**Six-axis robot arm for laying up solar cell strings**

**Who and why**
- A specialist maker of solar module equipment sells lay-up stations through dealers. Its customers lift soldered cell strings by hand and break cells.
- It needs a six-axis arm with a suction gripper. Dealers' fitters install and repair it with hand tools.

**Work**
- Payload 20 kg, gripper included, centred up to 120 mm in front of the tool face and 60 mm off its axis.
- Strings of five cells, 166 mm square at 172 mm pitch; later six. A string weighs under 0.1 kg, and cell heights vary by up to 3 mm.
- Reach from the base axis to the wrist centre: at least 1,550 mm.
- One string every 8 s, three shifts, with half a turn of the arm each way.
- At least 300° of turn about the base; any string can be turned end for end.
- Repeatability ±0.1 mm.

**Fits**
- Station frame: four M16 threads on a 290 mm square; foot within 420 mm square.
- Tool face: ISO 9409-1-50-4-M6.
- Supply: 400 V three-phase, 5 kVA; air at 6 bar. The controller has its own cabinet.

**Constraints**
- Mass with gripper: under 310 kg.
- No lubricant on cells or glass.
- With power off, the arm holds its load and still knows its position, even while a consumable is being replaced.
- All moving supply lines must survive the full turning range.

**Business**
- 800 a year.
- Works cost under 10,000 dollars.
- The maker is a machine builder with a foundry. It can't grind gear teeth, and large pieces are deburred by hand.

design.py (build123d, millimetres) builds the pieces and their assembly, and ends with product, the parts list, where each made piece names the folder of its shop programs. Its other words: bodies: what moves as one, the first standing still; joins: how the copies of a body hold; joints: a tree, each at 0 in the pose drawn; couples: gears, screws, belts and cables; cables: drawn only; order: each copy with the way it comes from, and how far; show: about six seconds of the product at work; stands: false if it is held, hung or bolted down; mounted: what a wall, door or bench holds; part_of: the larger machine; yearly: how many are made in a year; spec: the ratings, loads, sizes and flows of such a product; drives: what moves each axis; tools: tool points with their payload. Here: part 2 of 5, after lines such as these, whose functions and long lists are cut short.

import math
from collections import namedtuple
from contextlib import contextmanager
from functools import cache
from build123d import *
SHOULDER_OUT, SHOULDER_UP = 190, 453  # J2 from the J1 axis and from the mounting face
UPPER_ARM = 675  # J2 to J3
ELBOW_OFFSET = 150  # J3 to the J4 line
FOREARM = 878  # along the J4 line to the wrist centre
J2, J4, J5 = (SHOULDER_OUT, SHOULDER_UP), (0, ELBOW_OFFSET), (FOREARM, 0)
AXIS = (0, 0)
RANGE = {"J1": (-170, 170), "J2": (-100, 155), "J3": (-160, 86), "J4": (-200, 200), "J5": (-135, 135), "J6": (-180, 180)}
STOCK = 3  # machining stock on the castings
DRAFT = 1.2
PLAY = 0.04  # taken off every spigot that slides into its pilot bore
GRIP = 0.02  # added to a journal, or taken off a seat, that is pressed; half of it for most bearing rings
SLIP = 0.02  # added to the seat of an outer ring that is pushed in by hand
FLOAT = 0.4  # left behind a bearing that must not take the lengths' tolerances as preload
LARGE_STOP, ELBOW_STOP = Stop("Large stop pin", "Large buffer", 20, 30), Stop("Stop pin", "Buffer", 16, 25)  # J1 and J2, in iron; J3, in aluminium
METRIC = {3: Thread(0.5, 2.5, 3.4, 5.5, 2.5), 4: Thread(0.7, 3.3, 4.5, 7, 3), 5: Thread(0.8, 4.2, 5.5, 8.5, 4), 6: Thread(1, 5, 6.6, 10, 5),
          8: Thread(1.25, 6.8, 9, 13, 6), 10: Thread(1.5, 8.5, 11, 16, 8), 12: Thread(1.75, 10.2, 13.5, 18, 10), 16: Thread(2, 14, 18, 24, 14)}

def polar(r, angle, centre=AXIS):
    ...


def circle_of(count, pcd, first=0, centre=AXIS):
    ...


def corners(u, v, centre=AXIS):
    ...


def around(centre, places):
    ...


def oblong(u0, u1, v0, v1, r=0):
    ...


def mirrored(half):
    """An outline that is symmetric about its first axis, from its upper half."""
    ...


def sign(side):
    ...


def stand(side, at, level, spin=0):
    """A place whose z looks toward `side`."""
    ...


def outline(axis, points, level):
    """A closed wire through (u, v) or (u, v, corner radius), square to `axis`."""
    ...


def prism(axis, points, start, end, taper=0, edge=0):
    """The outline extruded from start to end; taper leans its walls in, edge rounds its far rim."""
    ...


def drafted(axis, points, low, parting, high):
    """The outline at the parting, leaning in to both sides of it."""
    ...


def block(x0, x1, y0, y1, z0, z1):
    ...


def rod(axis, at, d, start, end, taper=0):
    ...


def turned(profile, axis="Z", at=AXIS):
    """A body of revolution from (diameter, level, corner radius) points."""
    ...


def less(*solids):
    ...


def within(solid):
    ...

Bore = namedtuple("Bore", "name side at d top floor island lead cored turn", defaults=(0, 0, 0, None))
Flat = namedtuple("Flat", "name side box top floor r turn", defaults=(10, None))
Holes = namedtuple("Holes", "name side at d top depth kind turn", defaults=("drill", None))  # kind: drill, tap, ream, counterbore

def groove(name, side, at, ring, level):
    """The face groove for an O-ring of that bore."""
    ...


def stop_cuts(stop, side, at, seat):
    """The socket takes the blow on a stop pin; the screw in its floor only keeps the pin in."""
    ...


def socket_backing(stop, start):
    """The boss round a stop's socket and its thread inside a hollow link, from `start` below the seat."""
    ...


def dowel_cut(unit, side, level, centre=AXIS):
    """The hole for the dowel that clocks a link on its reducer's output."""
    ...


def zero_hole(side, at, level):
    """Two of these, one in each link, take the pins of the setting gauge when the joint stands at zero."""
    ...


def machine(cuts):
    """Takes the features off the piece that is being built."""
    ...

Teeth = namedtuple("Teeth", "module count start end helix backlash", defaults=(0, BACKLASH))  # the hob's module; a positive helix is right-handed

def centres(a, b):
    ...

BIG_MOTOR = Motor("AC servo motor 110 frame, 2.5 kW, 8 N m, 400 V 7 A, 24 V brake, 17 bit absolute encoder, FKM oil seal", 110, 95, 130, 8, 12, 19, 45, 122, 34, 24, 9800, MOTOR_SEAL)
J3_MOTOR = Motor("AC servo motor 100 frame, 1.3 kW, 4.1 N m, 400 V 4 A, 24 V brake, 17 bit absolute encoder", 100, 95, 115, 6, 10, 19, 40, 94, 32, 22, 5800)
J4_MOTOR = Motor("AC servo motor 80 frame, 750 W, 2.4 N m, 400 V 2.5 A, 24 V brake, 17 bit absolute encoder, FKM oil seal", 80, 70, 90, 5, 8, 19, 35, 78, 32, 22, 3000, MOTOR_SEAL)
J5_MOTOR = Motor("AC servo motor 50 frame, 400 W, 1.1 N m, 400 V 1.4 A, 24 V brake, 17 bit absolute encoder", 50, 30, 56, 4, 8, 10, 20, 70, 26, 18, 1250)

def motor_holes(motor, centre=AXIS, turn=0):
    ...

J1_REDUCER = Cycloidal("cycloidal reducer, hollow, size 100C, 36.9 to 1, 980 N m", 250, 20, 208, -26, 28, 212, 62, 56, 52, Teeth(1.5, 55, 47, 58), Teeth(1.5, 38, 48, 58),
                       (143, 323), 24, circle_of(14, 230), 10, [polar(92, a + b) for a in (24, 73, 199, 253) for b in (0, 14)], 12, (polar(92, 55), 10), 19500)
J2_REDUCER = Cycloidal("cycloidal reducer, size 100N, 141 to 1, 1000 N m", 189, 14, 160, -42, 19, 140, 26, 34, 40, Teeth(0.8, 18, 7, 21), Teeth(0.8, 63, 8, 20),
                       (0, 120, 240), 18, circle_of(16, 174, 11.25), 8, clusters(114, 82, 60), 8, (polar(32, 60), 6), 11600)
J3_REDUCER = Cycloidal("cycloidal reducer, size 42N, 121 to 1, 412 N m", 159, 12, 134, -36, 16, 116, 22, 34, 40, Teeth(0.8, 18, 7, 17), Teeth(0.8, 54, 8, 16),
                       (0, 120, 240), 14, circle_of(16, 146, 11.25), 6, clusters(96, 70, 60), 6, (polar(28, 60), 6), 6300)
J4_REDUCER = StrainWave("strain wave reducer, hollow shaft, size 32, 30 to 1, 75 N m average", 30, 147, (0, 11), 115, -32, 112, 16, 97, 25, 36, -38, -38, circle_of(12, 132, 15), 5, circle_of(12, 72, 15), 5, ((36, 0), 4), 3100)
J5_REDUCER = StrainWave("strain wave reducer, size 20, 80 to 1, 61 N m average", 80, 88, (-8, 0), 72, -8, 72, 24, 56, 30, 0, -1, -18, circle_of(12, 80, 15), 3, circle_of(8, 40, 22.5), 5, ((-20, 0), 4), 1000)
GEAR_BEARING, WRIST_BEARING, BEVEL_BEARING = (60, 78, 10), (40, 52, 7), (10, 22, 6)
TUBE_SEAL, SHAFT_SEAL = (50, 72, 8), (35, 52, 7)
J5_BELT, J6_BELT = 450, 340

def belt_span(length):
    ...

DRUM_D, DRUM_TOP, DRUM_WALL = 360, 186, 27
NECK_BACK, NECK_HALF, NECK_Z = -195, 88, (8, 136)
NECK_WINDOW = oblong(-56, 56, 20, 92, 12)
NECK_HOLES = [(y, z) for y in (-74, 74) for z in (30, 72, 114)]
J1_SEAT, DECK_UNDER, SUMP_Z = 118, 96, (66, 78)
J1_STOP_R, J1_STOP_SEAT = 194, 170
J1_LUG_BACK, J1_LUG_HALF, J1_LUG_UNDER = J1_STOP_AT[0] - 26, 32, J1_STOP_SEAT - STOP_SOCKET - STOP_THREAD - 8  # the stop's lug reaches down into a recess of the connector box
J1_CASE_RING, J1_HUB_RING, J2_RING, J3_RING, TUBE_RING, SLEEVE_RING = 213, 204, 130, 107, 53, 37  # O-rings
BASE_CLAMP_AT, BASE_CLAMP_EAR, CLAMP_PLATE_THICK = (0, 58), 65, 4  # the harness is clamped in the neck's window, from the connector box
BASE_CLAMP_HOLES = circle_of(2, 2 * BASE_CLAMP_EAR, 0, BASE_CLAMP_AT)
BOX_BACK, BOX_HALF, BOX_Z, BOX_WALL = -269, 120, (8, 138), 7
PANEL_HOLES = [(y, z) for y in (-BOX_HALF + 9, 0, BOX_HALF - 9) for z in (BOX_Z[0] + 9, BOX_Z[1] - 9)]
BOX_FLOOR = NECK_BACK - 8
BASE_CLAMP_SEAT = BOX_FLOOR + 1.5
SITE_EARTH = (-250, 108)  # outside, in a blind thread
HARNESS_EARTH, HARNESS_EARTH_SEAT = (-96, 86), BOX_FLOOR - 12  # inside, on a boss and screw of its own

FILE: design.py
BOARD_IN, BOARD_OUT, HEADER_PITCH = (0, 12), (0, -12), 2.5  # its two headers


def lug_recess(wall):
    """Room for the base's stop lug, or with `wall` the metal round it."""
    half = J1_LUG_HALF + 6 + wall
    return prism("X", oblong(-half, half, J1_LUG_UNDER - 6 - wall, BOX_Z[1] + 20, 4 + wall), NECK_BACK + 3, J1_LUG_BACK - 3 - wall, 2 * DRAFT, edge=2)


def box_outside():
    return prism("X", oblong(-BOX_HALF, BOX_HALF, *BOX_Z, 8), BOX_BACK - 2, NECK_BACK + 2, DRAFT) - lug_recess(0)


@cache
def box_casting():
    with BuildPart() as room:
        add(prism("X", oblong(-BOX_HALF + BOX_WALL, BOX_HALF - BOX_WALL, BOX_Z[0] + BOX_WALL, BOX_Z[1] - BOX_WALL, 10), BOX_BACK - 2, BOX_FLOOR, DRAFT, edge=4))
        less(*[rod("X", at, 13, BOX_BACK - 2, BOX_FLOOR, -DRAFT) for at in PANEL_HOLES])
        less(lug_recess(BOX_WALL - 1), rod("X", HARNESS_EARTH, 19, BOX_FLOOR, HARNESS_EARTH_SEAT - 2, 2 * DRAFT))
        less(prism("X", oblong(-BOX_HALF, 21 - BOX_HALF, SITE_EARTH[1] - 7, SITE_EARTH[1] + 7, 4), BOX_FLOOR, SITE_EARTH[0] - 9, DRAFT))  # rib for the site's earth screw
    with BuildPart() as casting:
        add(box_outside())
        less(room.part, prism("X", NECK_WINDOW, BOX_FLOOR - 1, NECK_BACK + 3, 2 * DRAFT))
    return casting.part


BOX_CUTS = [
    Flat("Panel seat", "-X", (-BOX_HALF - 12, BOX_HALF + 12, BOX_Z[0] - 12, BOX_Z[1] + 12), BOX_BACK - 2, BOX_BACK, 40),
    Holes("Panel threads", "-X", PANEL_HOLES, 5, BOX_BACK, 12, "tap"),
    Flat("Face toward the base", "+X", (-BOX_HALF - 12, BOX_HALF + 12, BOX_Z[0] - 12, BOX_Z[1] + 12), NECK_BACK + 2, NECK_BACK, 40),
    Holes("Screw holes", "+X", NECK_HOLES, METRIC[6].clear, NECK_BACK, 9),
    Flat("Clamp plate seat", "-X", (-BASE_CLAMP_EAR - 10, BASE_CLAMP_EAR + 10, BASE_CLAMP_AT[1] - 10, BASE_CLAMP_AT[1] + 10), BOX_FLOOR, BASE_CLAMP_SEAT, 9),
    Holes("Clamp screw holes", "+X", BASE_CLAMP_HOLES, METRIC[6].clear, NECK_BACK, 9),
    Holes("Harness earth spot face", "-X", [HARNESS_EARTH], 20, HARNESS_EARTH_SEAT - 2, 2, "counterbore"),
    Holes("Harness earth thread", "-X", [HARNESS_EARTH], 6, HARNESS_EARTH_SEAT, 12, "tap"),
    Holes("Site earth spot face", "-Y", [SITE_EARTH], 16, -BOX_HALF, 2, "counterbore"),
    Holes("Site earth thread", "-Y", [SITE_EARTH], 6, -BOX_HALF + 2, 12, "tap"),
]


def make_connector_box():
    with BuildPart() as box:
        add(box_casting())
        machine(BOX_CUTS)
    return box.part


# ================================================================ turret
TURRET_UNDER, LEDGE, DECK, FLOOR, TURRET_WALL = 189, 220, 283, 228, 16
TUB = [(TURRET_UNDER, -179.5, 179.5, 179.5), (LEDGE, -180, 181, 180), (250, -180, 191, 179), (DECK, -180, 208, 176), (340, -165, 243, 158), (420, -115, 292, 118)]  # z, back, front, half width
FLANK, CHEEK, CHEEK_WALL = -112, -74, 16  # the flat side below the deck, and the face that carries J2
SKIRT = Plane((50, 172, DECK), z_dir=(-0.25, 0.33, 1))  # the skirt's rim falls from the J2 boss to the deck
BOSS_D, J2_MOTOR_SEAT = 214, 16
CABLE_BOX_SIDE, CABLE_BOX_X, CABLE_BOX_UNDER = -210, (-148, 12), 206
TAIL = [(CABLE_BOX_X[1], -100), (CABLE_BOX_X[1], CABLE_BOX_SIDE), (CABLE_BOX_X[0], CABLE_BOX_SIDE, 4), (-166, -140, 60), (-214, -56, 130), (-215.5, 0), (-214, 62, 130), (-150, 140, 130), (-50, 166), (-50, 0)]
TAIL_ROOM = [(CABLE_BOX_X[1] - 12, -138, 8), (CABLE_BOX_X[1] - 12, CABLE_BOX_SIDE + 10, 6), (CABLE_BOX_X[0] + 12, CABLE_BOX_SIDE + 10, 6), (-153, -135, 50), (-201, -52, 117), (-201, 57, 117), (-143, 128, 117), (-90, 140, 8), (-62, 20), (-62, -70, 10), (-92, -95, 10), (-92, -138, 10)]
EYES = [(-72, -102), (-62, 157)]  # both stand clear of the arm's sweep; they lie below the centre of mass, so the slings are lashed to the folded forearm
COVER_HOLES = [(-81, -127), (-141, -204), (-60, -205), (6, -172), (4, -118), (-161, -135), (-207, -22), (-207, 22), (-143, 129)]
SIDE_HOLES = [(x, z) for x in (-128, -78, -8) for z in (214, 275)]
FORK_HOLES = corners(13, 21, (-37, 243))  # threads for the forklift brackets
TAIL_SOCKET = (-116, 254)
TURRET_GLAND, GLAND_SPIGOT = (-172, 250), 43  # with the gland off, its hole passes the plugs
GLAND_HALF, GLAND_FLANGE, GLAND_NECK, GLAND_LONG, GLAND_HOLES = 30, 5, 42, 28, corners(23, 23)
SLEEVE_D, J1_BUNDLE, ARM_BUNDLE = 30, 24, 19  # the sleeve; the fourteen lines through J1 and the ten along the arm, packed tight
CUFF_END, CUFF_COLLAR, SQUEEZE, GLAND_GAP = GLAND_LONG + 4, (35, 0, 6), 0.6, 1.5  # a cuff is drawn into its gland and into its bundle by the squeeze
# The turret's clamp holds the harness over the J1 tube, clear of its rim, so that J1 twists only the length between this and the base's clamp
TURRET_CLAMP_OUT, TURRET_CLAMP_SEAT, TURRET_CLAMP_EAR = 5, 245, 44
CARRIER_TOP, HUB_D = J1_SEAT + J1_REDUCER.out, 232
HUB_UNDER = CARRIER_TOP - 17  # the pilot leads the turret for 7 before the cable tube's tip reaches the seal's lip, or dowel and upper bearing enter
J1_WHEEL, J1_PINION = Teeth(1.5, 84, 194, 205), Teeth(1.5, 25, 37, 52)
J1_MOTOR_ANGLE, J1_MOTOR_SEAT, J1_BOLT_SEAT = 135, 244, 216
J1_MOTOR_AT = polar(centres(J1_WHEEL, J1_PINION), J1_MOTOR_ANGLE)
TURRET_CLAMP_AT = polar(-TURRET_CLAMP_OUT, J1_MOTOR_ANGLE)
TURRET_CLAMP_HOLES = circle_of(2, 2 * TURRET_CLAMP_EAR, J1_MOTOR_ANGLE - 90, TURRET_CLAMP_AT)
UPPER_BEARING, GEAR_ROOF, HUB_TOP = 207, 208, 236
HUB_CORE, GEAR_ROOM, SEAT_CORE, TUBE_WAY, PINION_WAY, PINION_FLOOR = J1_REDUCER.carrier - 2 * STOCK, 136, 66, 56, 48, 186  # cored
J1_STRIKER_SEAT, J1_STRIKER_TOP = TURRET_UNDER + 1, 262  # the head of an M16 screw hangs here and meets the base's stop
J1_STRIKER_ROOT = mirrored([(J1_STOP_R + 2, 14), (DRUM_D / 2 - 6, 22)])  # the boss's flanks run back into the wall, which takes the blow
J2_STOP_R, J2_STOP_SEAT, J2_LUG_FACE = 122, -104, -101
J2_LUGS = [oblong(166, 226.5, 318, 347, 4), oblong(56, 84, 372, 417.5, 4)]  # the arm's stop meets these, forward and backward
J2_PORT, J2_PORT_Y, J2_PORT_R = Pos(SHOULDER_OUT, 0, SHOULDER_UP) * Rot(0, 58, 0), -24, BOSS_D / 2 - 5  # the grease goes in behind the reducer and leaves by the arm's hub
J1_PORT = polar(52, 320)
CLIP_BOSSES, CLIP_BOSS_FACE = around(J2, [(-26, 74), (26, 74), (74, 26), (74, -26)]), 12  # beside the J2 motor, left free
GUSSET_PAD = Pos(-21, 0, 301) * Rot(0, -15, 0)


def tub(wall):
    return Solid.make_loft([Wire([Edge.make_ellipse((front - back) / 2 - wall + 0.01, half - wall, Plane(((front + back) / 2, 0, z)), start_angle=a, end_angle=a + 180) for a in (0, 180)]) for z, back, front, half in TUB])


@cache
def shoulder():
    """The J2 boss with its motor pad, and the gusset behind it."""
    with BuildPart() as part:
        add(prism("Y", [(-62, DECK - 4), (-56, DECK + 18, 10), (112, 500), (240, 420), (180, DECK - 4)], CHEEK + CHEEK_WALL + 1, CHEEK + 1, 2 * DRAFT))
        add(GUSSET_PAD * prism("Y", oblong(-21, 21, -8, 8, 7.9), CHEEK + 2, CHEEK - 3, edge=1))  # pad for a harness clip, left free
        add(turned([(0, CHEEK - STOCK), (BOSS_D - 3, CHEEK - STOCK), (BOSS_D + 0.5, 0), (BOSS_D, 10, 5), (188, 10, 2), (184, 5, 2), (0, 5)], "Y", J2))
        add(prism("Y", oblong(SHOULDER_OUT - 22, SHOULDER_OUT + 22, SHOULDER_UP + 90, SHOULDER_UP + BOSS_D / 2 + 3, 3), 0, CHEEK + 1, DRAFT))  # flat pad on top
        add([prism("Y", [(*p, 10) for p in corners(59, 59, J2)], 0, J2_MOTOR_SEAT + STOCK, 2 * DRAFT), *[rod("Y", at, 15, 0, CLIP_BOSS_FACE, 4) for at in CLIP_BOSSES]])
    return part.part


def j2_room():
    return turned([(0, CHEEK - STOCK - 1), (J2_REDUCER.body - 5, CHEEK - STOCK - 1), (J2_REDUCER.body - 9, -14, 8), (0, -14)], "Y", J2)


@cache
def turret_outside():
    """It draws both ways from y = 0, but for the deck, the underside and the gland's face, which cores form."""
    with BuildPart() as sky:
        add(block(-300, 400, -300, 300, DECK, 500))
        split(bisect_by=SKIRT, keep=Keep.TOP)
        add(block(-300, 60, -300, 300, DECK, 500))
        add(prism("X", [(CHEEK, DECK), (CHEEK, 500), (-300, 500), (-300, DECK - 6)], 40, 400))
    with BuildPart() as outside:
        add(tub(0))
        less(sky.part, prism("X", [(FLANK, LEDGE, 8), (FLANK, 400), (-300, 400), (-300, LEDGE - 6)], 0, 300))
        add(prism("Z", TAIL, CABLE_BOX_UNDER, DECK))
        add(rod("Z", EYES[1], 34, CABLE_BOX_UNDER, DECK))
        add([prism("Y", oblong(x - 12, x + 12, 208, DECK - 3, 4), 150, 184, 2 * DRAFT) for x in (-63, -11)])  # pads for the forklift bracket
        add(rod("Z", AXIS, HUB_D, TURRET_UNDER + 1, HUB_UNDER - STOCK, DRAFT))
        add(shoulder())
        add([prism("Y", lug, CHEEK + 44, J2_LUG_FACE, DRAFT, edge=2) for lug in J2_LUGS])
        add(turned([(0, J1_STRIKER_SEAT), (32, J1_STRIKER_SEAT), (30, J1_STRIKER_TOP, 12), (0, 276)], "Z", (J1_STOP_R - 2, 0)))  # boss of the J1 striker
        add(prism("Z", J1_STRIKER_ROOT, J1_STRIKER_SEAT, J1_STRIKER_TOP))
        less(j2_room(), prism("Y", oblong(76, 112, LEDGE + 9, LEDGE + 36, 3), FLANK - 1, FLANK + 4, 4 * DRAFT))  # and a recess for a plate
    return outside.part


def pinion_way():
    """It is blind: the hub's face runs unbroken round the gear room, with its O-ring."""
    return rod("Z", J1_MOTOR_AT, PINION_WAY, J1_MOTOR_SEAT + 9, PINION_FLOOR, DRAFT)


@cache
def turret_casting():
    with BuildPart() as well:
        add(tub(TURRET_WALL))
        within(block(-300, 400, CHEEK + CHEEK_WALL, 300, FLOOR, 500))
        less(rod("Z", EYES[1], 34, FLOOR, DECK), shoulder())
    with BuildPart() as casting:
        add(turret_outside())
        less(well.part)
        less(prism("Z", TAIL_ROOM, DECK, FLOOR, DRAFT, edge=4))
        less(turned([(HUB_D + 1, TURRET_UNDER - 1), (332, TURRET_UNDER - 1), (330, FLOOR - TURRET_WALL, 6), (HUB_D + 3, FLOOR - TURRET_WALL, 6)]))
        add(turned([(0, FLOOR), (110, FLOOR), (100, HUB_TOP), (0, HUB_TOP)]))
        add([rod("Z", at, 18, FLOOR, TURRET_CLAMP_SEAT + 2, 3) for at in TURRET_CLAMP_HOLES])
        add(prism("Z", [(*polar(81, J1_MOTOR_ANGLE + 45 + 90 * k, J1_MOTOR_AT), 8) for k in range(4)], FLOOR, J1_MOTOR_SEAT + STOCK, DRAFT))
        add(prism("Y", [(118, FLOOR), (128, 372), (245, 364), (194, DECK), (172, FLOOR)], -18, -4))  # rib under the J2 motor
        less(j2_room(), pinion_way())
        less(turned([(0, HUB_UNDER - 9), (HUB_CORE + 1, HUB_UNDER - 9), (HUB_CORE, CARRIER_TOP - STOCK), (GEAR_ROOM + 2, CARRIER_TOP - STOCK), (GEAR_ROOM, GEAR_ROOF, 2), (SEAT_CORE + 1, GEAR_ROOF),
                     (SEAT_CORE, UPPER_BEARING + 20 - STOCK), (TUBE_WAY - 1, UPPER_BEARING + 20 - STOCK), (TUBE_WAY, J1_MOTOR_SEAT + 9), (0, J1_MOTOR_SEAT + 9)]))
        less(Rot(0, 0, 40) * prism("X", [(-34, FLOOR + 2, 5), (30, FLOOR + 2, 5), (22, FLOOR + 24, 5), (-34, FLOOR + 42, 5)], 150, 230))  # drain window
        less(prism("Y", oblong(-130, -62, 232, 268, 8), CABLE_BOX_SIDE - 1, CABLE_BOX_SIDE + 14), rod("X", TURRET_GLAND, GLAND_SPIGOT + 3, -4, CABLE_BOX_X[1] + 1))
    return casting.part


J1_OPEN_SCREWS, J1_SHELF_SCREWS = [[at for at in J1_REDUCER.out_holes if (at[1] < CHEEK) == sunk] for sunk in (False, True)]
TURRET_CUTS = [
    Bore("Hub face", "-Z", AXIS, HUB_D + 2, HUB_UNDER - STOCK, HUB_UNDER, cored=HUB_CORE),
    Bore("J1 carrier face", "-Z", AXIS, HUB_CORE - 2, CARRIER_TOP - STOCK, CARRIER_TOP, cored=GEAR_ROOM),
    Bore("J1 carrier pilot", "-Z", AXIS, J1_REDUCER.carrier, HUB_UNDER, CARRIER_TOP, lead=1, cored=HUB_CORE),
    groove("J1 O-ring groove", "-Z", AXIS, J1_HUB_RING, CARRIER_TOP),
    Bore("Centre gear bearing seat", "-Z", AXIS, GEAR_BEARING[1] + SLIP, GEAR_ROOF, UPPER_BEARING + GEAR_BEARING[2] + FLOAT, lead=1, cored=SEAT_CORE),
    Bore("Seal seat", "-Z", AXIS, TUBE_SEAL[1], UPPER_BEARING + GEAR_BEARING[2] + FLOAT, UPPER_BEARING + 20, lead=0.5, cored=TUBE_WAY),
    Holes("J1 carrier screw holes", "-Z", J1_REDUCER.out_holes, METRIC[12].clear, CARRIER_TOP, J1_BOLT_SEAT - CARRIER_TOP + 1),
    dowel_cut(J1_REDUCER, "-Z", CARRIER_TOP),
    Holes("Striker thread", "-Z", [(J1_STOP_R, 0)], 16, J1_STRIKER_SEAT, 28, "tap"),
    Bore("J1 motor seat", "+Z", J1_MOTOR_AT, 160, J1_MOTOR_SEAT + STOCK, J1_MOTOR_SEAT, cored=PINION_WAY),
    Bore("J1 motor pilot", "+Z", J1_MOTOR_AT, BIG_MOTOR.pilot, J1_MOTOR_SEAT, J1_MOTOR_SEAT - 4, lead=0.5, cored=PINION_WAY),
    Holes("J1 motor threads", "+Z", motor_holes(BIG_MOTOR, J1_MOTOR_AT, J1_MOTOR_ANGLE), 8, J1_MOTOR_SEAT, 16, "tap"),
    *[Holes("J1 carrier counterbores", "+Z", places, 20, top, top - J1_BOLT_SEAT, "counterbore") for places, top in ((J1_OPEN_SCREWS, J1_MOTOR_SEAT), (J1_SHELF_SCREWS, DECK))],
    Holes("Harness clamp seats", "+Z", TURRET_CLAMP_HOLES, 20, TURRET_CLAMP_SEAT + 2, 2, "counterbore"),
    Holes("Harness clamp threads", "+Z", TURRET_CLAMP_HOLES, 6, TURRET_CLAMP_SEAT, 14, "tap"),
    Holes("Eye bolt threads", "+Z", EYES, 16, DECK, 31, "tap"),
    Holes("Cover threads", "+Z", COVER_HOLES, 4, DECK, 8, "tap"),
    Holes("J1 grease port spot face", "+Z", [J1_PORT], 16, HUB_TOP + 1, HUB_TOP + 1 - FLOOR, "counterbore"),
    Holes("J1 grease port", "+Z", [J1_PORT], 10, FLOOR, 23, "tap"),
    Bore("J2 reducer seat", "-Y", J2, BOSS_D - 1, CHEEK - STOCK, CHEEK, cored=J2_REDUCER.body - 6),
    Bore("J2 reducer pilot", "-Y", J2, J2_REDUCER.body, CHEEK, CHEEK - J2_REDUCER.back + 2, lead=0.5, cored=J2_REDUCER.body - 8),
    Holes("J2 case threads", "-Y", around(J2, J2_REDUCER.case_holes), 8, CHEEK, 18, "tap"),
    Holes("Gusset pad threads", "-Y", [((GUSSET_PAD * Pos(u, 0, 0)).position.X, (GUSSET_PAD * Pos(u, 0, 0)).position.Z) for u in (-13, 13)], 5, CHEEK - 3, 8, "tap"),
    Holes("Side plate threads", "-Y", SIDE_HOLES, 4, CABLE_BOX_SIDE, 6.5, "tap"),
    Holes("Forklift threads", "-Y", FORK_HOLES, 6, CABLE_BOX_SIDE, 13, "tap"),
    Bore("J2 motor seat", "+Y", J2, 164, J2_MOTOR_SEAT + STOCK, J2_MOTOR_SEAT),
    Bore("J2 motor pilot", "+Y", J2, BIG_MOTOR.pilot, J2_MOTOR_SEAT, J2_MOTOR_SEAT - 4, lead=0.5),
    Bore("J2 seal seat", "+Y", J2, SHAFT_SEAL[1], J2_MOTOR_SEAT - 4, J2_MOTOR_SEAT - 18, lead=0.5),
    Bore("J2 pinion way", "+Y", J2, SHAFT_SEAL[0] + 4, J2_MOTOR_SEAT - 18, -15),
    Holes("J2 motor threads", "+Y", motor_holes(BIG_MOTOR, J2), 8, J2_MOTOR_SEAT, 16, "tap"),
    Holes("Clip boss threads", "+Y", CLIP_BOSSES, 5, CLIP_BOSS_FACE, 9, "tap"),
    Holes("Far forklift threads", "+Y", corners(26, 24, (-37, 243)), 8, 184, 12, "tap"),
    Holes("Gland threads", "+X", around(TURRET_GLAND, GLAND_HOLES), 5, CABLE_BOX_X[1], 8.5, "tap"),
    zero_hole("+Y", (0, TURRET_UNDER + 9), DRUM_D / 2), zero_hole("+X", (CHEEK + 8, SHOULDER_UP), SHOULDER_OUT + BOSS_D / 2 - 1),
    Holes("J2 grease port spot face", "+Z", [(0, J2_PORT_Y)], 20, J2_PORT_R + 6, 6, "counterbore", J2_PORT),
    Holes("J2 grease port", "+Z", [(0, J2_PORT_Y)], 10, J2_PORT_R, 30, "tap", J2_PORT),
]


def make_turret():
    with BuildPart() as turret:
        add(turret_casting())
        machine(TURRET_CUTS)
    return turret.part


# ================================================================ upper arm; J2 at the origin, J3 above it
J3 = (0, UPPER_ARM)
J3_SEAT = -68
J2_FACE, J3_FACE = CHEEK - J2_REDUCER.out, J3_SEAT - J3_REDUCER.out
J2_BOLT_SEAT, J3_BOLT_SEAT = J2_FACE - 22, J3_FACE - 20
ARM_WALL, ARM_EDGE, ARM_ENDS = 14, 11, (94, 78)
ARM_WAIST = [(74, 165, 500), (61, 290, 500), (60, 500, 500)]  # half width, z, blend radius
ARM_INNER = [(-126, -110), (-128, 190, 900), (-106, 540, 900), (-104, 770)]  # y, z, blend radius
ARM_OUTER = [(-132, 770), (-218, 548, 60), (-241, 150, 220), (-146, -110)]
ARM_PADS = [(124, -231, False), (160, -237, True), (468, -222, True), (503, -220, False)]  # z, y of the face below, with a hole for a cable tie
ARM_CORE_HOLES = (200, 505)
Holder = namedtuple("Holder", "z y ring lean")  # its seat; its ring's middle along the arm and above the seat
HOLDERS = LOWER_HOLDER, UPPER_HOLDER = Holder(80, -146, (0, 34), 0), Holder(578, -122, (-23, 68), 55)
HOLDER_HOLES, HOLDER_FOOT = [(29, 0), (-29, 0)], 5
J3_STOP_R, J3_LUG_FACE, J3_LUG = 98, -79, (-18, 27)  # the lug's flanks, in degrees from the arm's middle

J2_OUTLET, J3_OUTLETS = polar(45, 240), around(J3, [AXIS, polar(36, 240)])  # the grease leaves here, past the gears
POCKET_STEP = [(-62, 560), (62, 560), (62, 612), (44, 620, 12), (24, 608, 30), (-24, 608, 30), (-44, 620, 12), (-62, 612)]  # the upper pocket's floor rises toward the holder
J2_PAD = (-26, 26, J2_STOP_R - 23, J2_STOP_R + 25)  # carries the J2 stop
INNER_PAD, INNER_PAD_FACE = [(-39, 496), (-39, 530)], -104


def arm_side(inset):
    """The outline of half the arm seen along J2: round ends, joined to the waist by tangents."""
    ends = []
    for radius, z, (u, v, _), sense in ((ARM_ENDS[0], 0, ARM_WAIST[0], -1), (ARM_ENDS[1], UPPER_ARM, ARM_WAIST[-1], 1)):
        r, u = radius - inset, u - inset
        touch = math.atan2(v - z, u) + sense * math.acos(r / math.hypot(u, v - z))
        ends.append([(-5, z + sense * r), ((r - sense * r * math.sin(touch)) / math.cos(touch), z + sense * r, r - 1)])
    return [*ends[0], *[(u - inset, v, r) for u, v, r in ARM_WAIST], *ends[1][::-1]]


def arm_body(inset):
    """The box section; its inner and outer faces lean in from the parting at x = 0."""
    lean = math.tan(math.radians(DRAFT))
    with BuildPart() as half:
        add(prism("Y", arm_side(inset), -270, -80))
        within(block(0, 99, -270, -80, -99, UPPER_ARM + 99))
        for face, hand in ((ARM_INNER, -1), (ARM_OUTER, 1)):
            beyond = [(y + hand * inset, *rest) for y, *rest in face]
            away = -300 if hand > 0 else -50
            less(Solid.extrude(Face(outline("X", [*beyond, (away, face[-1][1]), (away, face[0][1])], -10)), (120, hand * 120 * lean, 0)))
        if inset:
            within(block(0, 99, -270, -80, 40, UPPER_ARM - 36))
        rim = [e for e in half.edges() if e.center().X > 1 and normal_gap(half.part, e) > 20 and not (inset and e.bounding_box().size.Z < 0.01)]
        fillet(rim, ARM_EDGE - inset / 2)
        mirror(about=Plane.YZ)
    return half.part


def normal_gap(solid, edge):
    """The angle between the two faces that meet in an edge."""
    middle = edge.position_at(0.5)
    a, b = [face.normal_at(middle) for face in solid.faces() if any(edge.is_same(e) for e in face.edges())]
    return a.get_angle(b)


def arm_pad(z, y):
    return drafted("X", oblong(y - 4, y + 9, z - 9, z + 9), -26, 0, 26) & prism("Y", oblong(-25, 25, z - 10, z + 10, 9.9), y - 5, y + 10)


@cache
def arm_outside():
    with BuildPart() as outside:
        add(arm_body(0))
        add(turned([(0, J2_FACE + 6.9), (2 * ARM_ENDS[0] - 8, J2_FACE + 4.5), (2 * ARM_ENDS[0] - 6, -138), (0, -138)], "Y"))
        add(turned([(0, J3_FACE + 6.9), (2 * ARM_ENDS[1] - 13, J3_FACE + 4.5), (2 * ARM_ENDS[1] - 11, -116), (0, -116)], "Y", J3))
        for z, y, _ in ARM_PADS:
            add(arm_pad(z, y))
        add(prism("Y", oblong(INNER_PAD[0][0] - 8, INNER_PAD[0][0] + 8, INNER_PAD[0][1] - 8, INNER_PAD[1][1] + 8, 7.9), -114, INNER_PAD_FACE, edge=1))
        add(prism("Y", oblong(*J2_PAD, 10), -132, J2_STOP_SEAT + 2, DRAFT))
        angles = (J3_LUG[0], sum(J3_LUG) / 2, J3_LUG[1])
        add(prism("Y", [polar(r, 270 + a, J3) for r, run in ((J3_STOP_R + 16, angles), (J3_STOP_R - 14, angles[::-1])) for a in run], -112, J3_LUG_FACE, DRAFT))  # meets the elbow's two stops
        less(prism("X", oblong(-136, -110, 78, 128, 4), 100, 62, 3))  # notch in the front edge
    return outside.part


@cache
def arm_room():
    """One core: the box section, the two pockets over the reducers and the two prints in the inner face."""
    with BuildPart() as room:
        add(arm_body(ARM_WALL))
        add(prism("Y", [(82, -74, 72), (60, 104, 50), (-60, 104, 50), (-82, -74, 72)], -139, -270))
        add(prism("Y", [(40, 522, 38), (66, UPPER_ARM + 65, 57), (-66, UPPER_ARM + 65, 57), (-40, 522, 38)], -118, -270))
        add([rod("Y", AXIS, 136, J2_BOLT_SEAT - 2, -140), rod("Y", J3, 114, J3_BOLT_SEAT - 2, -119)])
        add([rod("Y", (0, z), 44, -150, -70) for z in ARM_CORE_HOLES])
        less(*[prism("Y", oblong(-38, 38, z - 12, z + 12, 6), y, y + 18) for z, y, *_ in HOLDERS])
        less(prism("Y", POCKET_STEP, -117, UPPER_HOLDER.y + 1, 3))
        less(stand("+Y", (0, J2_STOP_R), J2_STOP_SEAT) * socket_backing(LARGE_STOP, 32))
    return room.part


@cache
def arm_casting():
    with BuildPart() as casting:
        add(arm_outside())
        less(arm_room())
    return casting.part


J3_OUT_HOLES = around(J3, J3_REDUCER.out_holes)
ARM_CUTS = [
    Bore("J2 hub face", "+Y", AXIS, 2 * ARM_ENDS[0], J2_FACE + 7, J2_FACE + 3),
    Bore("J2 carrier pilot", "+Y", AXIS, J2_REDUCER.carrier, J2_FACE + 3, J2_FACE, lead=0.5),
    groove("J2 O-ring groove", "+Y", AXIS, J2_RING, J2_FACE),
    Bore("J2 pinion screw room", "+Y", AXIS, 24, J2_FACE, J2_FACE - 4),
    Holes("J2 carrier screw holes", "+Y", J2_REDUCER.out_holes, METRIC[8].clear, J2_FACE, 25),
    dowel_cut(J2_REDUCER, "+Y", J2_FACE),
    Flat("Stop seat", "+Y", (J2_PAD[0] - 6, J2_PAD[1] + 6, J2_PAD[2] - 3, J2_PAD[3] + 6), J2_STOP_SEAT + 2, J2_STOP_SEAT, 7),
    *stop_cuts(LARGE_STOP, "+Y", (0, J2_STOP_R), J2_STOP_SEAT),
    Bore("J3 hub face", "+Y", J3, 2 * ARM_ENDS[1], J3_FACE + 7, J3_FACE + 3),
    Bore("J3 carrier pilot", "+Y", J3, J3_REDUCER.carrier, J3_FACE + 3, J3_FACE, lead=0.5),
    groove("J3 O-ring groove", "+Y", J3, J3_RING, J3_FACE),
    Bore("J3 pinion screw room", "+Y", J3, 24, J3_FACE, J3_FACE - 4),
    Holes("J3 carrier screw holes", "+Y", J3_OUT_HOLES, METRIC[6].clear, J3_FACE, 21),
    dowel_cut(J3_REDUCER, "+Y", J3_FACE, J3),
    Holes("Inner pad threads", "+Y", INNER_PAD, 5, INNER_PAD_FACE, 9, "tap"),
    Bore("J2 screw seat", "-Y", AXIS, 132, J2_BOLT_SEAT - 2, J2_BOLT_SEAT, island=62),
    Bore("J3 screw seat", "-Y", J3, 110, J3_BOLT_SEAT - 2, J3_BOLT_SEAT, island=54),
    Bore("J3 plug seat", "-Y", J3, 30, J3_BOLT_SEAT - 2, J3_BOLT_SEAT),
    Holes("J2 grease outlet", "-Y", [J2_OUTLET], 10, J2_BOLT_SEAT, 25, "tap"),
    Holes("J3 grease outlets", "-Y", J3_OUTLETS, 10, J3_BOLT_SEAT, 23, "tap"),
    zero_hole("+X", (J2_FACE - 5, 0), ARM_ENDS[0] - 3.5), zero_hole("-X", (J3_FACE - 5, UPPER_ARM), 6 - ARM_ENDS[1]),
    *[Holes("Holder threads", "-Y", [(u, z) for u, _ in HOLDER_HOLES], 5, y, 9, "tap") for z, y, *_ in HOLDERS],
    *[Holes("Pad threads", "-Y", [(-16, z), (16, z)], 5, y - 4, 9, "tap") for z, y, _ in ARM_PADS],
    *[Holes("Tie hole", "-Y", [(0, z)], 9, y - 4, 18) for z, y, tie in ARM_PADS if tie],
]


def make_upper_arm():
    with BuildPart() as arm:
        add(arm_casting())
        machine(ARM_CUTS)
    return arm.part


# ================================================================ elbow housing; J3 at the origin, the J4 line along x above it
J3_BOSS_D, J3_MOTOR_SEAT = 166, 6
J4_SEAT, J4_MOTOR_SEAT, J4_WALL = 148, 64, (76, 88)
# The J4 pair runs at 11.4 m/s at most, so its teeth are helical; their play is more than the quench can take up. The pinion's tips stay 5 clear of their cored pocket.
J4_HELIX, J4_BACKLASH, J4_POCKET = 20, 0.15, 72
J4_WHEEL, J4_PINION = Teeth(1.5, 57, 0, 12, -J4_HELIX, J4_BACKLASH), Teeth(1.5, 37, 30, 42, J4_HELIX, J4_BACKLASH)
J4_MOTOR_AT = (centres(J4_WHEEL, J4_PINION), ELBOW_OFFSET)
HOOD_Y, HOOD_TOP, HOOD_WALL = (-66, 24), 232, 7
BACK_TURN, BACK_FACE = Rot(0, 10, 0), -104  # the back of the hood leans forward
BACK_OPENING, BACK_HOLES = (-50, 8, 98, 200), [(y, z) for y in (-58, 16) for z in (92, 149, 206)]
ELBOW_GLAND = (40, 170)
SIDE_COVER = [(8, 206, 10), (8, 126, 16), (70, 106, 14), (74, 206, 14)]
SIDE_COVER_HOLES = [(17, 132), (63, 119)]
SERVICE_BOX, SERVICE_HOLES = (-44, 52, 190, 226), [(-38, 207), (46, 207)]
SERVICE_AIR, SERVICE_SOCKET = (-12, 207), (18, 207)
J3_STOP_ANGLES, J3_STOP_SEAT = (31, 83), -76
J3_STOPS = [polar(J3_STOP_R, angle) for angle in J3_STOP_ANGLES]
LOAD_PAD, LOAD_PAD_TOP = (-34, 50, -54, 12), HOOD_TOP + 4
LEADS = {"J1": (8, 4.5), "J2": (8, 4.5), "J3": (6.5, 4.5), "J4": (6, 4.5), "J5": (4.5, 4), "J6": (4.5, 4)}  # each motor's power and encoder cable
LEAD_WINDOW, LEAD_X, LEAD_Z = (-34, 28, 72, 102), {"J3": (18, 4), "J4": (-10, -24)}, 87  # the J3 and J4 leads leave the hood here, plugs and all
ENTRY_FRAME, ENTRY_THICK, ENTRY_HOLES = (-48, 42, 64, 109), 10, corners(38, 16, (-3, LEAD_Z))
POINTER_SEAT, POINTER_HOLES = 83, [(131, ELBOW_OFFSET), (142, ELBOW_OFFSET)]
J4_PORTS = [Pos(0, 0, ELBOW_OFFSET) * Rot(angle, 0, 0) for angle in (128, -42)]
J4_PORT_X, J4_PORT_R = 104, 77
J3_PORT, J3_PORT_Y, J3_PORT_R = Rot(0, 255, 0), -24, J3_BOSS_D / 2 - 3  # the grease goes in behind the reducer and leaves by the arm's hub


def leaning(x, z):
    """A point given square to the hood's back, in the elbow's own x and z."""
    point = (BACK_TURN * Pos(x, 0, z)).position
    return (point.X, point.Z)


def j3_room():
    return turned([(0, J3_STOP_SEAT - 4), (J3_REDUCER.body - 5, J3_STOP_SEAT - 4), (J3_REDUCER.body - 9, -18, 6), (0, -18)], "Y")


def service_window():
    return oblong(SERVICE_BOX[0] + 14, SERVICE_BOX[1] - 14, SERVICE_BOX[2] + 4, SERVICE_BOX[3] - 6, 6)


@cache
def elbow_outside():
    """It draws both ways from y = 0, but for the hood's back, the barrel's end and the J4 motor's pad, which cores form."""
    side, far = HOOD_Y
    hood = [(*leaning(BACK_FACE - 2, 67), 7), (*leaning(BACK_FACE - 2, 218), 8), (60, HOOD_TOP + 1, 30), (96, HOOD_TOP - 7, 7), (96, 83, 7)]
    with BuildPart() as outside:
        add([prism("Y", hood, 0, end, DRAFT, edge=5) for end in HOOD_Y])
        add(prism("Y", [(-83, 0), (-87, 100), (60, 130), (140, 110), (140, 78), (103, 65, 34), (77, -30)], 0, side + 1, DRAFT, edge=5)
            & prism("Z", [(-99, 0), (-99, side), (92, side, 40), (141, -22), (141, 0)], -40, 140))  # web from the J3 boss to the barrel
        add(turned([(0, J3_SEAT - STOCK), (J3_BOSS_D - 2, J3_SEAT - STOCK), (J3_BOSS_D + 1, 0), (J3_BOSS_D - 3, 3, 2), (0, 3)], "Y"))
        add(prism("Y", [(*p, 10) for p in corners(52.5, 52.5)], 0, J3_MOTOR_SEAT + STOCK, 2 * DRAFT))
        add(prism("Y", oblong(ENTRY_FRAME[0] - 2, ENTRY_FRAME[1] + 2, ENTRY_FRAME[2] - 2, ENTRY_FRAME[3], 7), 0, far, DRAFT))  # throat for the leads
        add(turned([(0, J4_MOTOR_SEAT + 2), (116, J4_MOTOR_SEAT + 2, 10), (166, 96, 36), (163, 124, 100), (152, J4_SEAT + STOCK), (0, J4_SEAT + STOCK)], "X", J4))
        add([prism("Y", oblong(122, J4_SEAT, ELBOW_OFFSET - 14, ELBOW_OFFSET + 14, 4), math.copysign(64, face), face, 3) for face in (-81, POINTER_SEAT + 2)])  # pads on both sides of the barrel
        add(prism("X", oblong(20, J4_MOTOR_AT[0] + 43, ELBOW_OFFSET - 43, ELBOW_OFFSET + 43, 10), J4_MOTOR_SEAT - STOCK, 84, edge=4))
        add(Pos(0, J4_MOTOR_AT[0], ELBOW_OFFSET) * Rot(0, 0, DRAFT) * prism("X", [(-70, -44), (42, -41.5, 34), (42, 41.5, 34), (-70, 44)], 80, 119, edge=6))  # over the J4 pinion
        add(prism("Y", SIDE_COVER, side + 2, J3_SEAT - STOCK, 2 * DRAFT))
        add([rod("Y", at, 39, 0, J3_STOP_SEAT - 2, DRAFT) for at in J3_STOPS])
        add(rod("Y", J3_STOPS[0], 54, 0, J3_STOP_SEAT + 4, 8))  # the front stop's boss thickens toward its socket's floor
        add(rod("Y", AXIS, 2 * J3_STOP_R + 14, side + 6, J3_STOP_SEAT + 1, 5) & prism("Y", [AXIS, polar(150, J3_STOP_ANGLES[0] - 10), polar(150, J3_STOP_ANGLES[1] + 10)], 0, J3_STOP_SEAT))  # ledge between the stops
        add(drafted("Y", oblong(*LOAD_PAD[:2], HOOD_TOP - 6, LOAD_PAD_TOP + STOCK, 3), LOAD_PAD[2], 0, LOAD_PAD[3]))  # pad for loads on the arm
        less(j3_room())
    return outside.part


@cache
def elbow_casting():
    side, far = HOOD_Y
    with BuildPart() as casting:
        add(elbow_outside())
        less(turned([(0, J4_WALL[1]), (130, J4_WALL[1], 12), (130, 115, 6), (J4_REDUCER.body - 6, 122), (J4_REDUCER.body - 6, J4_SEAT + STOCK + 1), (0, J4_SEAT + STOCK + 1)], "X", J4))
        less(rod("X", J4_MOTOR_AT, J4_POCKET, J4_WALL[1] - 2, J4_MOTOR_SEAT + J4_PINION.end + 5), rod("X", J4_MOTOR_AT, J4_MOTOR.pilot - 6, J4_MOTOR_SEAT - STOCK - 1, J4_WALL[1]))
        less(drafted("Y", [(*leaning(BACK_FACE + 8, 75), 7), (*leaning(BACK_FACE + 8, 210), 7), (J4_WALL[0] - 10, HOOD_TOP - 8, 10), (J4_WALL[0] - 10, 91, 7)], side + HOOD_WALL, 0, far - HOOD_WALL))
        less(BACK_TURN * prism("X", oblong(*BACK_OPENING, 10), BACK_FACE - 4, BACK_FACE + 12), rod("Y", ELBOW_GLAND, GLAND_SPIGOT + 5, side + 14, J3_SEAT - STOCK - 1, DRAFT))
        less(prism("Y", service_window(), far - HOOD_WALL - 1, far + 1, DRAFT), drafted("Y", oblong(*LEAD_WINDOW, 8), -14, 0, far + 1))
        add(stand("-Y", J3_STOPS[1], J3_STOP_SEAT) * socket_backing(ELBOW_STOP, 12))
    return casting.part


ELBOW_CUTS = [
    Bore("J3 reducer seat", "-Y", AXIS, J3_BOSS_D, J3_STOP_SEAT - 2, J3_SEAT, cored=J3_REDUCER.body - 6),
    *[Flat("Gland plate seat", "-Y", box, J3_SEAT - STOCK, J3_SEAT) for box in ((-4, 77, 116, 218), (26, 77, 102, 140))],
    *[cut for at in J3_STOPS for cut in (Bore("Stop seat", "-Y", at, 38, J3_STOP_SEAT - STOCK, J3_STOP_SEAT), *stop_cuts(ELBOW_STOP, "-Y", at, J3_STOP_SEAT))],
    Bore("J3 reducer pilot", "-Y", AXIS, J3_REDUCER.body, J3_SEAT, J3_SEAT - J3_REDUCER.back + 2, lead=0.5, cored=J3_REDUCER.body - 8),
    Holes("J3 case threads", "-Y", J3_REDUCER.case_holes, 6, J3_SEAT, 15, "tap"),
    Holes("Side cover threads", "-Y", SIDE_COVER_HOLES, 4, J3_SEAT, 11, "tap"),
    Holes("Gland threads", "-Y", around(ELBOW_GLAND, GLAND_HOLES), 5, J3_SEAT, 12, "tap"),
    Flat("J3 motor seat", "+Y", (-57, 57, -57, 57), J3_MOTOR_SEAT + STOCK, J3_MOTOR_SEAT, 11),
    Bore("J3 motor pilot", "+Y", AXIS, J3_MOTOR.pilot, J3_MOTOR_SEAT, J3_MOTOR_SEAT - 4, lead=0.5),
    Bore("J3 seal seat", "+Y", AXIS, SHAFT_SEAL[1], J3_MOTOR_SEAT - 4, J3_MOTOR_SEAT - 18, lead=0.5),
    Bore("J3 pinion way", "+Y", AXIS, SHAFT_SEAL[0] + 4, J3_MOTOR_SEAT - 18, -19),
    Holes("J3 motor threads", "+Y", motor_holes(J3_MOTOR), 6, J3_MOTOR_SEAT, 14, "tap"),
    Holes("Service plate threads", "+Y", SERVICE_HOLES, 4, HOOD_Y[1], 9, "tap"),
    Holes("Entry frame threads", "+Y", ENTRY_HOLES, 4, HOOD_Y[1], 9, "tap"),
    Flat("Pointer seat", "+Y", (121, J4_SEAT + 5, ELBOW_OFFSET - 20, ELBOW_OFFSET + 20), POINTER_SEAT + 2, POINTER_SEAT, 7),
    Holes("Pointer threads", "+Y", POINTER_HOLES, 4, POINTER_SEAT, 8, "tap"),
    Holes("Motor pad threads", "+Y", [(J4_MOTOR_SEAT + 10, ELBOW_OFFSET + z) for z in (-15, 15)], 4, J4_MOTOR_AT[0] + 43, 4, "tap"),  # for a cable clip, left free
    Bore("J4 reducer seat", "+X", J4, 160, J4_SEAT + STOCK, J4_SEAT, cored=J4_REDUCER.body - 6),
    Bore("J4 reducer pilot", "+X", J4, J4_REDUCER.body, J4_SEAT, J4_SEAT + J4_REDUCER.back, lead=0.5, cored=J4_REDUCER.body - 6),
    Bore("J4 seal seat", "+X", J4, SHAFT_SEAL[1], J4_WALL[1], J4_WALL[1] - 8, lead=0.5),
    Bore("Cable sleeve way", "+X", J4, SHAFT_SEAL[0] + 4, J4_WALL[1] - 8, J4_WALL[0] - 12),
    Holes("J4 case threads", "+X", around(J4, J4_REDUCER.case_holes), 5, J4_SEAT, 12, "tap"),
    Flat("J4 motor seat", "-X", (HOOD_Y[1] + 2, J4_MOTOR_AT[0] + 64, ELBOW_OFFSET - 70, ELBOW_OFFSET + 70), J4_MOTOR_SEAT - STOCK, J4_MOTOR_SEAT, 25),
    Bore("J4 motor pilot and pinion pocket", "-X", J4_MOTOR_AT, J4_MOTOR.pilot, J4_MOTOR_SEAT, J4_MOTOR_SEAT + J4_PINION.end + 3, lead=0.5, cored=J4_MOTOR.pilot - 6),  # runs on past the teeth, wherever the core lay
    Holes("J4 motor threads", "-X", motor_holes(J4_MOTOR, J4_MOTOR_AT), 5, J4_MOTOR_SEAT, 12, "tap"),
    zero_hole("-X", (J3_SEAT + 8, 0), 0.5 - J3_BOSS_D / 2),
    Flat("Load pad", "+Z", (LOAD_PAD[0] - 5, LOAD_PAD[1] + 5, LOAD_PAD[2] - 5, LOAD_PAD[3] + 5), LOAD_PAD_TOP + STOCK, LOAD_PAD_TOP, 11),
    Holes("Load pad threads", "+Z", corners(30, 22, (8, -21)), 6, LOAD_PAD_TOP, 8, "tap"),
    zero_hole("+Z", (J4_SEAT - 7, 0), ELBOW_OFFSET + 78.5),
    Flat("Back cover seat", "-X", (HOOD_Y[0] - 12, HOOD_Y[1] + 12, 60, 232), BACK_FACE - 2, BACK_FACE, 25, BACK_TURN),
    Holes("Back cover threads", "-X", BACK_HOLES, 4, BACK_FACE, 12, "tap", BACK_TURN),
    *[Holes("J4 grease port spot face", "+Z", [(J4_PORT_X, 0)], 18, J4_PORT_R + 14, 14, "counterbore", turn) for turn in J4_PORTS],
    *[Holes("J4 grease port", "+Z", [(J4_PORT_X, 0)], 10, J4_PORT_R, 16, "tap", turn) for turn in J4_PORTS],
    Holes("J3 grease port spot face", "+Z", [(0, J3_PORT_Y)], 20, J3_PORT_R + 5, 5, "counterbore", J3_PORT),
    Holes("J3 grease port", "+Z", [(0, J3_PORT_Y)], 10, J3_PORT_R, 21, "tap", J3_PORT),
]


def make_elbow_housing():
    with BuildPart() as elbow:
        add(elbow_casting())
        machine(ELBOW_CUTS)
    return elbow.part


# ================================================================ forearm; along x from the foot of the J4 line
ROOT, ROOT_D, ROOT_THICK, ROOT_PILOT = 184, 152, 18, 92
ROOT_HOLES, ROOT_DOWEL = circle_of(6, 126, 30), (63, 0)
NECK, NECK_SIDE, NECK_CORNER, NECK_THICK, NECK_PILOT = 605, 50, 22, 12, 72
NECK_SCREWS, NECK_DOWEL = corners(42, 27) + corners(27, 42), (43, 0)
TUBE = [(ROOT_D, 206, 30), (101, 288, 160), (84, 570)]  # diameter, x, blend radius
TUBE_WALL, RIBS, RIB_TOP, RIB_HOLES = 6, (352, 510), 55, (-16, 16)
SEAT_STOCK, ROOT_WASHER, NECK_WASHER = 2, (8.4, 16, 1.6), (5.3, 10, 1)


@cache
def forearm_outside():
    with BuildPart() as outside:
        add(turned([(0, ROOT - 6), (ROOT_PILOT + 5, ROOT - 6), (ROOT_PILOT + 6, ROOT - 2), (ROOT_D, ROOT - 2), *TUBE, (TUBE[-1][0], NECK - NECK_THICK), (0, NECK - NECK_THICK)], "X"))
        add(Solid.make_loft([outline("X", oblong(-half, half, -half, half, r), x) for x, half, r in ((540, 40, 39), (NECK - NECK_THICK, NECK_SIDE, NECK_CORNER))], ruled=True))
        add(prism("X", oblong(-NECK_SIDE, NECK_SIDE, -NECK_SIDE, NECK_SIDE, NECK_CORNER), NECK - NECK_THICK, NECK + 2))
        add(rod("X", AXIS, NECK_PILOT + 5, NECK, NECK + 5))
        add([drafted("Y", oblong(x - 7, x + 7, 30, RIB_TOP + 2, 2), -24, 0, 24) & prism("Z", oblong(x - 8, x + 8, -23.5, 23.5, 7.5), 29, RIB_TOP + 3) for x in RIBS])
        fillet(outside.edges(Select.NEW), 4)  # the ribs blend into the tube
    return outside.part


def forearm_scallops():
    """Room for the heads of the screws at both ends."""
    root = prism("X", [(-15, 53, 8), (15, 53, 8), (20, 90), (-20, 90)], ROOT + ROOT_THICK + SEAT_STOCK, 330)
    reach = math.hypot(*NECK_SCREWS[0])
    slot = prism("X", [(reach - 5.5, -5.5, 5), (reach + 20, -5.5), (reach + 20, 5.5), (reach - 5.5, 5.5, 5)], 520, NECK - NECK_THICK - SEAT_STOCK)
    neck = [Rot(math.degrees(math.atan2(z, y)), 0, 0) * slot for y, z in NECK_SCREWS]
    return [Rot(60 * k, 0, 0) * root for k in range(len(ROOT_HOLES))] + neck


def forearm_room():
    inside = [(d - 2 * TUBE_WALL, x) for d, x, *_ in TUBE[1:]]
    return turned([(0, ROOT - 50), (84, ROOT - 50), (84, 215), *inside, (62, NECK - NECK_THICK), (62, NECK + 50), (0, NECK + 50)], "X")


@cache
def forearm_casting():
    with BuildPart() as casting:
        add(forearm_outside())
        less(*forearm_scallops(), forearm_room())
    return casting.part


def washer_seat(at, x, way, washer, r):
    """The seat at x for a washer, cut with the flank of an end mill that comes from the nearest side; `way` is where the screw's head lies."""
    k = 0 if abs(at[0]) > abs(at[1]) else 1
    side, half = ("+" if at[k] > 0 else "-") + "YZ"[k], washer[1] / 2 + 0.3
    return Flat("Washer seat", side, (*sorted((x, x + way * (2 * r + 0.4))), at[1 - k] - half - r, at[1 - k] + half + r), sign(side) * (ROOT_D / 2 if way > 0 else NECK_SIDE), at[k] - sign(side) * half, r)


FOREARM_CUTS = [
    *[washer_seat(at, ROOT + ROOT_THICK, 1, ROOT_WASHER, 4.4) for at in ROOT_HOLES],
    *[washer_seat(at, NECK - NECK_THICK, -1, NECK_WASHER, 2.4) for at in NECK_SCREWS],
    Bore("Root spigot face", "-X", AXIS, ROOT_PILOT + 12, ROOT - 6, ROOT - 3, cored=84),
    Bore("Root face and spigot", "-X", AXIS, ROOT_D + 6, ROOT - 3, ROOT, island=ROOT_PILOT - 2 * PLAY, lead=0.5),
    Holes("Root screw holes", "-X", ROOT_HOLES, METRIC[8].clear, ROOT, ROOT_THICK + SEAT_STOCK + 1),
    Holes("Root dowel hole", "-X", [ROOT_DOWEL], 6, ROOT, 9, "ream"),
    Bore("Neck spigot face", "+X", AXIS, NECK_PILOT + 12, NECK + 5, NECK + 3, cored=62),
    Bore("Neck face and spigot", "+X", AXIS, 130, NECK + 3, NECK, island=NECK_PILOT - 2 * PLAY, lead=0.5),
    Holes("Neck screw holes", "+X", NECK_SCREWS, METRIC[5].clear, NECK, NECK_THICK + SEAT_STOCK + 1),
    Holes("Neck dowel hole", "+X", [NECK_DOWEL], 4 - GRIP, NECK, 6, "ream"),
    *[Flat("Rib face", "+Z", (x - 14, x + 14, -32, 32), RIB_TOP + 3, RIB_TOP) for x in RIBS],
    Holes("Rib threads", "+Z", [(x, y) for x in RIBS for y in RIB_HOLES], 5, RIB_TOP, 8, "tap"),
    Holes("Tie holes", "+Z", [(x, 0) for x in RIBS], 6, RIB_TOP, 6),
]


def make_forearm():
    with BuildPart() as forearm:
        add(forearm_casting())
        machine(FOREARM_CUTS)
    return forearm.part


# ================================================================ wrist fork, in the forearm's coordinates
FORK_BACK, FORK_HIGH, FORK_SIDE, FORK_GAP, FORK_THROAT = 666, 53, 72, 47, 808
COVER_SIDE, COVER_WALL, COVER_SEAT = 90, 4, 84
COVER_RIM = FORK_HIGH - 4.5
COVER_SCREWS = [(FORK_BACK + 4.5, 0), *[(700 + 41 * k, z) for k in range(5) for z in (-COVER_RIM, COVER_RIM)], *[polar(COVER_RIM, a, J5) for a in (-55, 0, 55)]]
J5_MOTOR_X, J6_MOTOR_X = FOREARM - belt_span(J5_BELT), FOREARM - belt_span(J6_BELT)
PLATE_SEAT, PLATE_THICK, PLATE_SLOTS = 58, 4, corners(7, 36)
J5_SEAT, CAP_D, CAP_HOLES = 60, 68, circle_of(6, 80, 30)
NOSE_D, SCOOP_D = 90, 94
FORK_CLIP, FORK_CLIP_TOP = (726, -10), FORK_HIGH + 7  # tapped boss for a hose clip, left free
FORK_NECK = [(NECK + 18, NECK_SIDE, NECK_CORNER), (NECK + 42, 45, 32), (FORK_BACK + 27, 52, 22)]  # x, half width, corner radius
FORK_NECK_ROOM = [(NECK + 18, 36, 28), (NECK + 42, 39.5, 27), (FORK_BACK + 25, 46.5, 17), (FORK_BACK + 34, 46.5, 17)]  # the plugs pass over the fitted J5 motor with 5 to spare
BELT_RELIEF = 6  # the web behind the J5 seats lies this far under the fork's side faces, clear of the belts' guide flanges
# While a belt is changed, a 2.5 pin through the fork holds the driven pulley by its hub; it passes between the screw heads round J5
LOCK_D, LOCK_Y, LOCK_TURN = 2.6, 69.5, Pos(FOREARM, 0, 0) * Rot(0, -22.5, 0)


def fork_outline(inset):
    high = FORK_HIGH - inset
    return mirrored([(FORK_BACK + inset, 28 - inset / 2, 14), (FORK_BACK + 24 + inset / 2, high, 16), (FOREARM + high, high, high)])


def scoops(d):
    """Room for the nose at both ends of the J5 range."""
    return [Pos(FOREARM, 0, 0) * Rot(0, angle, 0) * rod("X", AXIS, d, 0, 200) for angle in RANGE["J5"]]


@cache
def fork_outside():
    with BuildPart() as outside:
        add(drafted("Y", fork_outline(-1), -FORK_SIDE - 2, 0, FORK_SIDE + 2))
        add(prism("X", oblong(-NECK_SIDE, NECK_SIDE, -NECK_SIDE, NECK_SIDE, NECK_CORNER), NECK - 2, FORK_NECK[0][0]))
        add(Solid.make_loft([outline("X", oblong(-half, half, -half, half, r), x) for x, half, r in FORK_NECK], ruled=True))
        add(rod("Z", FORK_CLIP, 17, FORK_HIGH - 3, FORK_CLIP_TOP, 4))
    return outside.part


@cache
def fork_casting():
    window = J5_MOTOR.frame / 2 + 2.5
    with BuildPart() as room:
        add(prism("Y", mirrored([(FORK_BACK + 9, 26, 6), (FORK_BACK + 27, FORK_HIGH - 6, 6), (FORK_THROAT - 6, FORK_HIGH - 6, 6)]), -PLATE_SEAT + 9, PLATE_SEAT - 9))
        add(prism("Y", oblong(J5_MOTOR_X - window, J6_MOTOR_X + window, -window, window + 2, 2), -FORK_SIDE - 3, FORK_SIDE + 3))
        for hand in (-1, 1):
            add(prism("Y", oblong(FORK_BACK + 23, J6_MOTOR_X + 40, -41, 41, 6), hand * (PLATE_SEAT + 2), hand * (FORK_SIDE + 3)))
            add(prism("Y", oblong(J6_MOTOR_X, FOREARM - 52, -41, 41, 6), hand * (FORK_GAP + 8), hand * (FORK_SIDE + 3)) - block(0, J6_MOTOR_X + 32, -99, 99, -99, 99))
        add(prism("Y", oblong(J5_MOTOR_X - 15, J5_MOTOR_X + 26, 0, 43, 2), 0, PLATE_SEAT + 3))  # the leads come out here
        add(prism("Y", oblong(J6_MOTOR_X - 26, J6_MOTOR_X + 20, 0, 43, 2), 0, -PLATE_SEAT - 3))
        add(Solid.make_loft([outline("X", oblong(-half, half, -half, half, r), x) for x, half, r in FORK_NECK_ROOM], ruled=True))
        add(rod("X", AXIS, NECK_PILOT - 6, NECK - 3, NECK + 19))
        less(*scoops(SCOOP_D + 9))
    with BuildPart() as casting:
        add(fork_outside())
        less(prism("Z", oblong(FORK_THROAT, FOREARM + 99, -FORK_GAP, FORK_GAP, 8), -99, 99))
        less(*scoops(SCOOP_D - 0.5))
        less(room.part, rod("Y", J5, CAP_D - 6, -FORK_SIDE - 3, FORK_SIDE + 3))
    return casting.part


def fork_side_cuts(side, hand, motor_x):
    return [Flat("Cover face", side, (FORK_BACK - 12, FOREARM + FORK_HIGH + 12, -FORK_HIGH - 12, FORK_HIGH + 12), hand * (FORK_SIDE + 2), hand * FORK_SIDE, 40),
            Flat("Motor plate seat", side, (FORK_BACK + 21, J6_MOTOR_X + 30, -43, 43), hand * FORK_SIDE, hand * PLATE_SEAT, 6),
            Bore("Flange recess", side, J5, J5_REDUCER.flange + 1, hand * FORK_SIDE, hand * J5_SEAT, cored=CAP_D - 6),
            Flat("Belt relief", side, (FOREARM - 62, FOREARM - 26, -27, 27), hand * FORK_SIDE, hand * (FORK_SIDE - BELT_RELIEF), 6),
            Holes("Cover threads", side, COVER_SCREWS, 4, hand * FORK_SIDE, 9.5, "tap"),
            Holes("Lock pin hole", "+X", [(hand * LOCK_Y, 0)], LOCK_D, FORK_HIGH + 1, 12, "drill", LOCK_TURN),
            Holes("Motor plate threads", side, [(motor_x + u, v) for u, v in PLATE_SLOTS], 4, hand * PLATE_SEAT, 11, "tap")]


FORK_CUTS = [
    Bore("Neck face", "-X", AXIS, 130, NECK - 2, NECK, cored=NECK_PILOT - 6),
    Bore("Neck pilot", "-X", AXIS, NECK_PILOT, NECK, NECK + 5, lead=0.5, cored=NECK_PILOT - 6),
    Holes("Neck threads", "-X", NECK_SCREWS, 5, NECK, 14, "tap"),
    Holes("Neck dowel hole", "-X", [NECK_DOWEL], 4, NECK, 7, "ream"),
    *fork_side_cuts("-Y", -1, J5_MOTOR_X),
    Bore("J5 reducer pilot", "-Y", J5, J5_REDUCER.body, -J5_SEAT, 1 - FORK_GAP, lead=0.5, cored=CAP_D - 6),
    Holes("J5 case threads", "-Y", [(FOREARM + u, v) for u, v in J5_REDUCER.case_holes], 3, -J5_SEAT, 8, "tap"),
    *fork_side_cuts("+Y", 1, J6_MOTOR_X),
    Bore("Bearing cap pilot", "+Y", J5, CAP_D, J5_SEAT, FORK_GAP - 1, lead=0.5, cored=CAP_D - 6),
    Holes("Bearing cap threads", "+Y", [(FOREARM + u, v) for u, v in CAP_HOLES], 3, J5_SEAT, 8, "tap"),
    Holes("Hose clip thread", "+Z", [FORK_CLIP], 5, FORK_CLIP_TOP, 7, "tap"),
    zero_hole("+Z", (FOREARM, FORK_GAP + 6), FORK_HIGH),
]

def make_wrist_fork():
    with BuildPart() as fork:
        add(fork_casting())
        machine(FORK_CUTS)
    return fork.part


def cover_outside():
    """Drawn as it sits on the +y side."""
    with BuildPart() as outside:
        add(prism("Y", fork_outline(0.5), FORK_SIDE - 2, COVER_SIDE, DRAFT, edge=3))
        less(prism("Z", [(FORK_BACK - 1, FORK_SIDE + 7), (FORK_BACK + 14, COVER_SIDE + 1), (FORK_BACK - 1, COVER_SIDE + 1)], -99, 99))
    return outside.part


@cache
def cover_casting():
    inside = FORK_HIGH - 11
    with BuildPart() as casting:
        add(cover_outside())
        less(prism("Y", mirrored([(FORK_BACK + 13, 24, 8), (FORK_BACK + 32, inside, 8), (FOREARM + inside, inside, inside - 0.1)]), FORK_SIDE - 2, COVER_SIDE - COVER_WALL, 3, edge=1))  # clears the J5 pulley at the end of its slots
    return casting.part
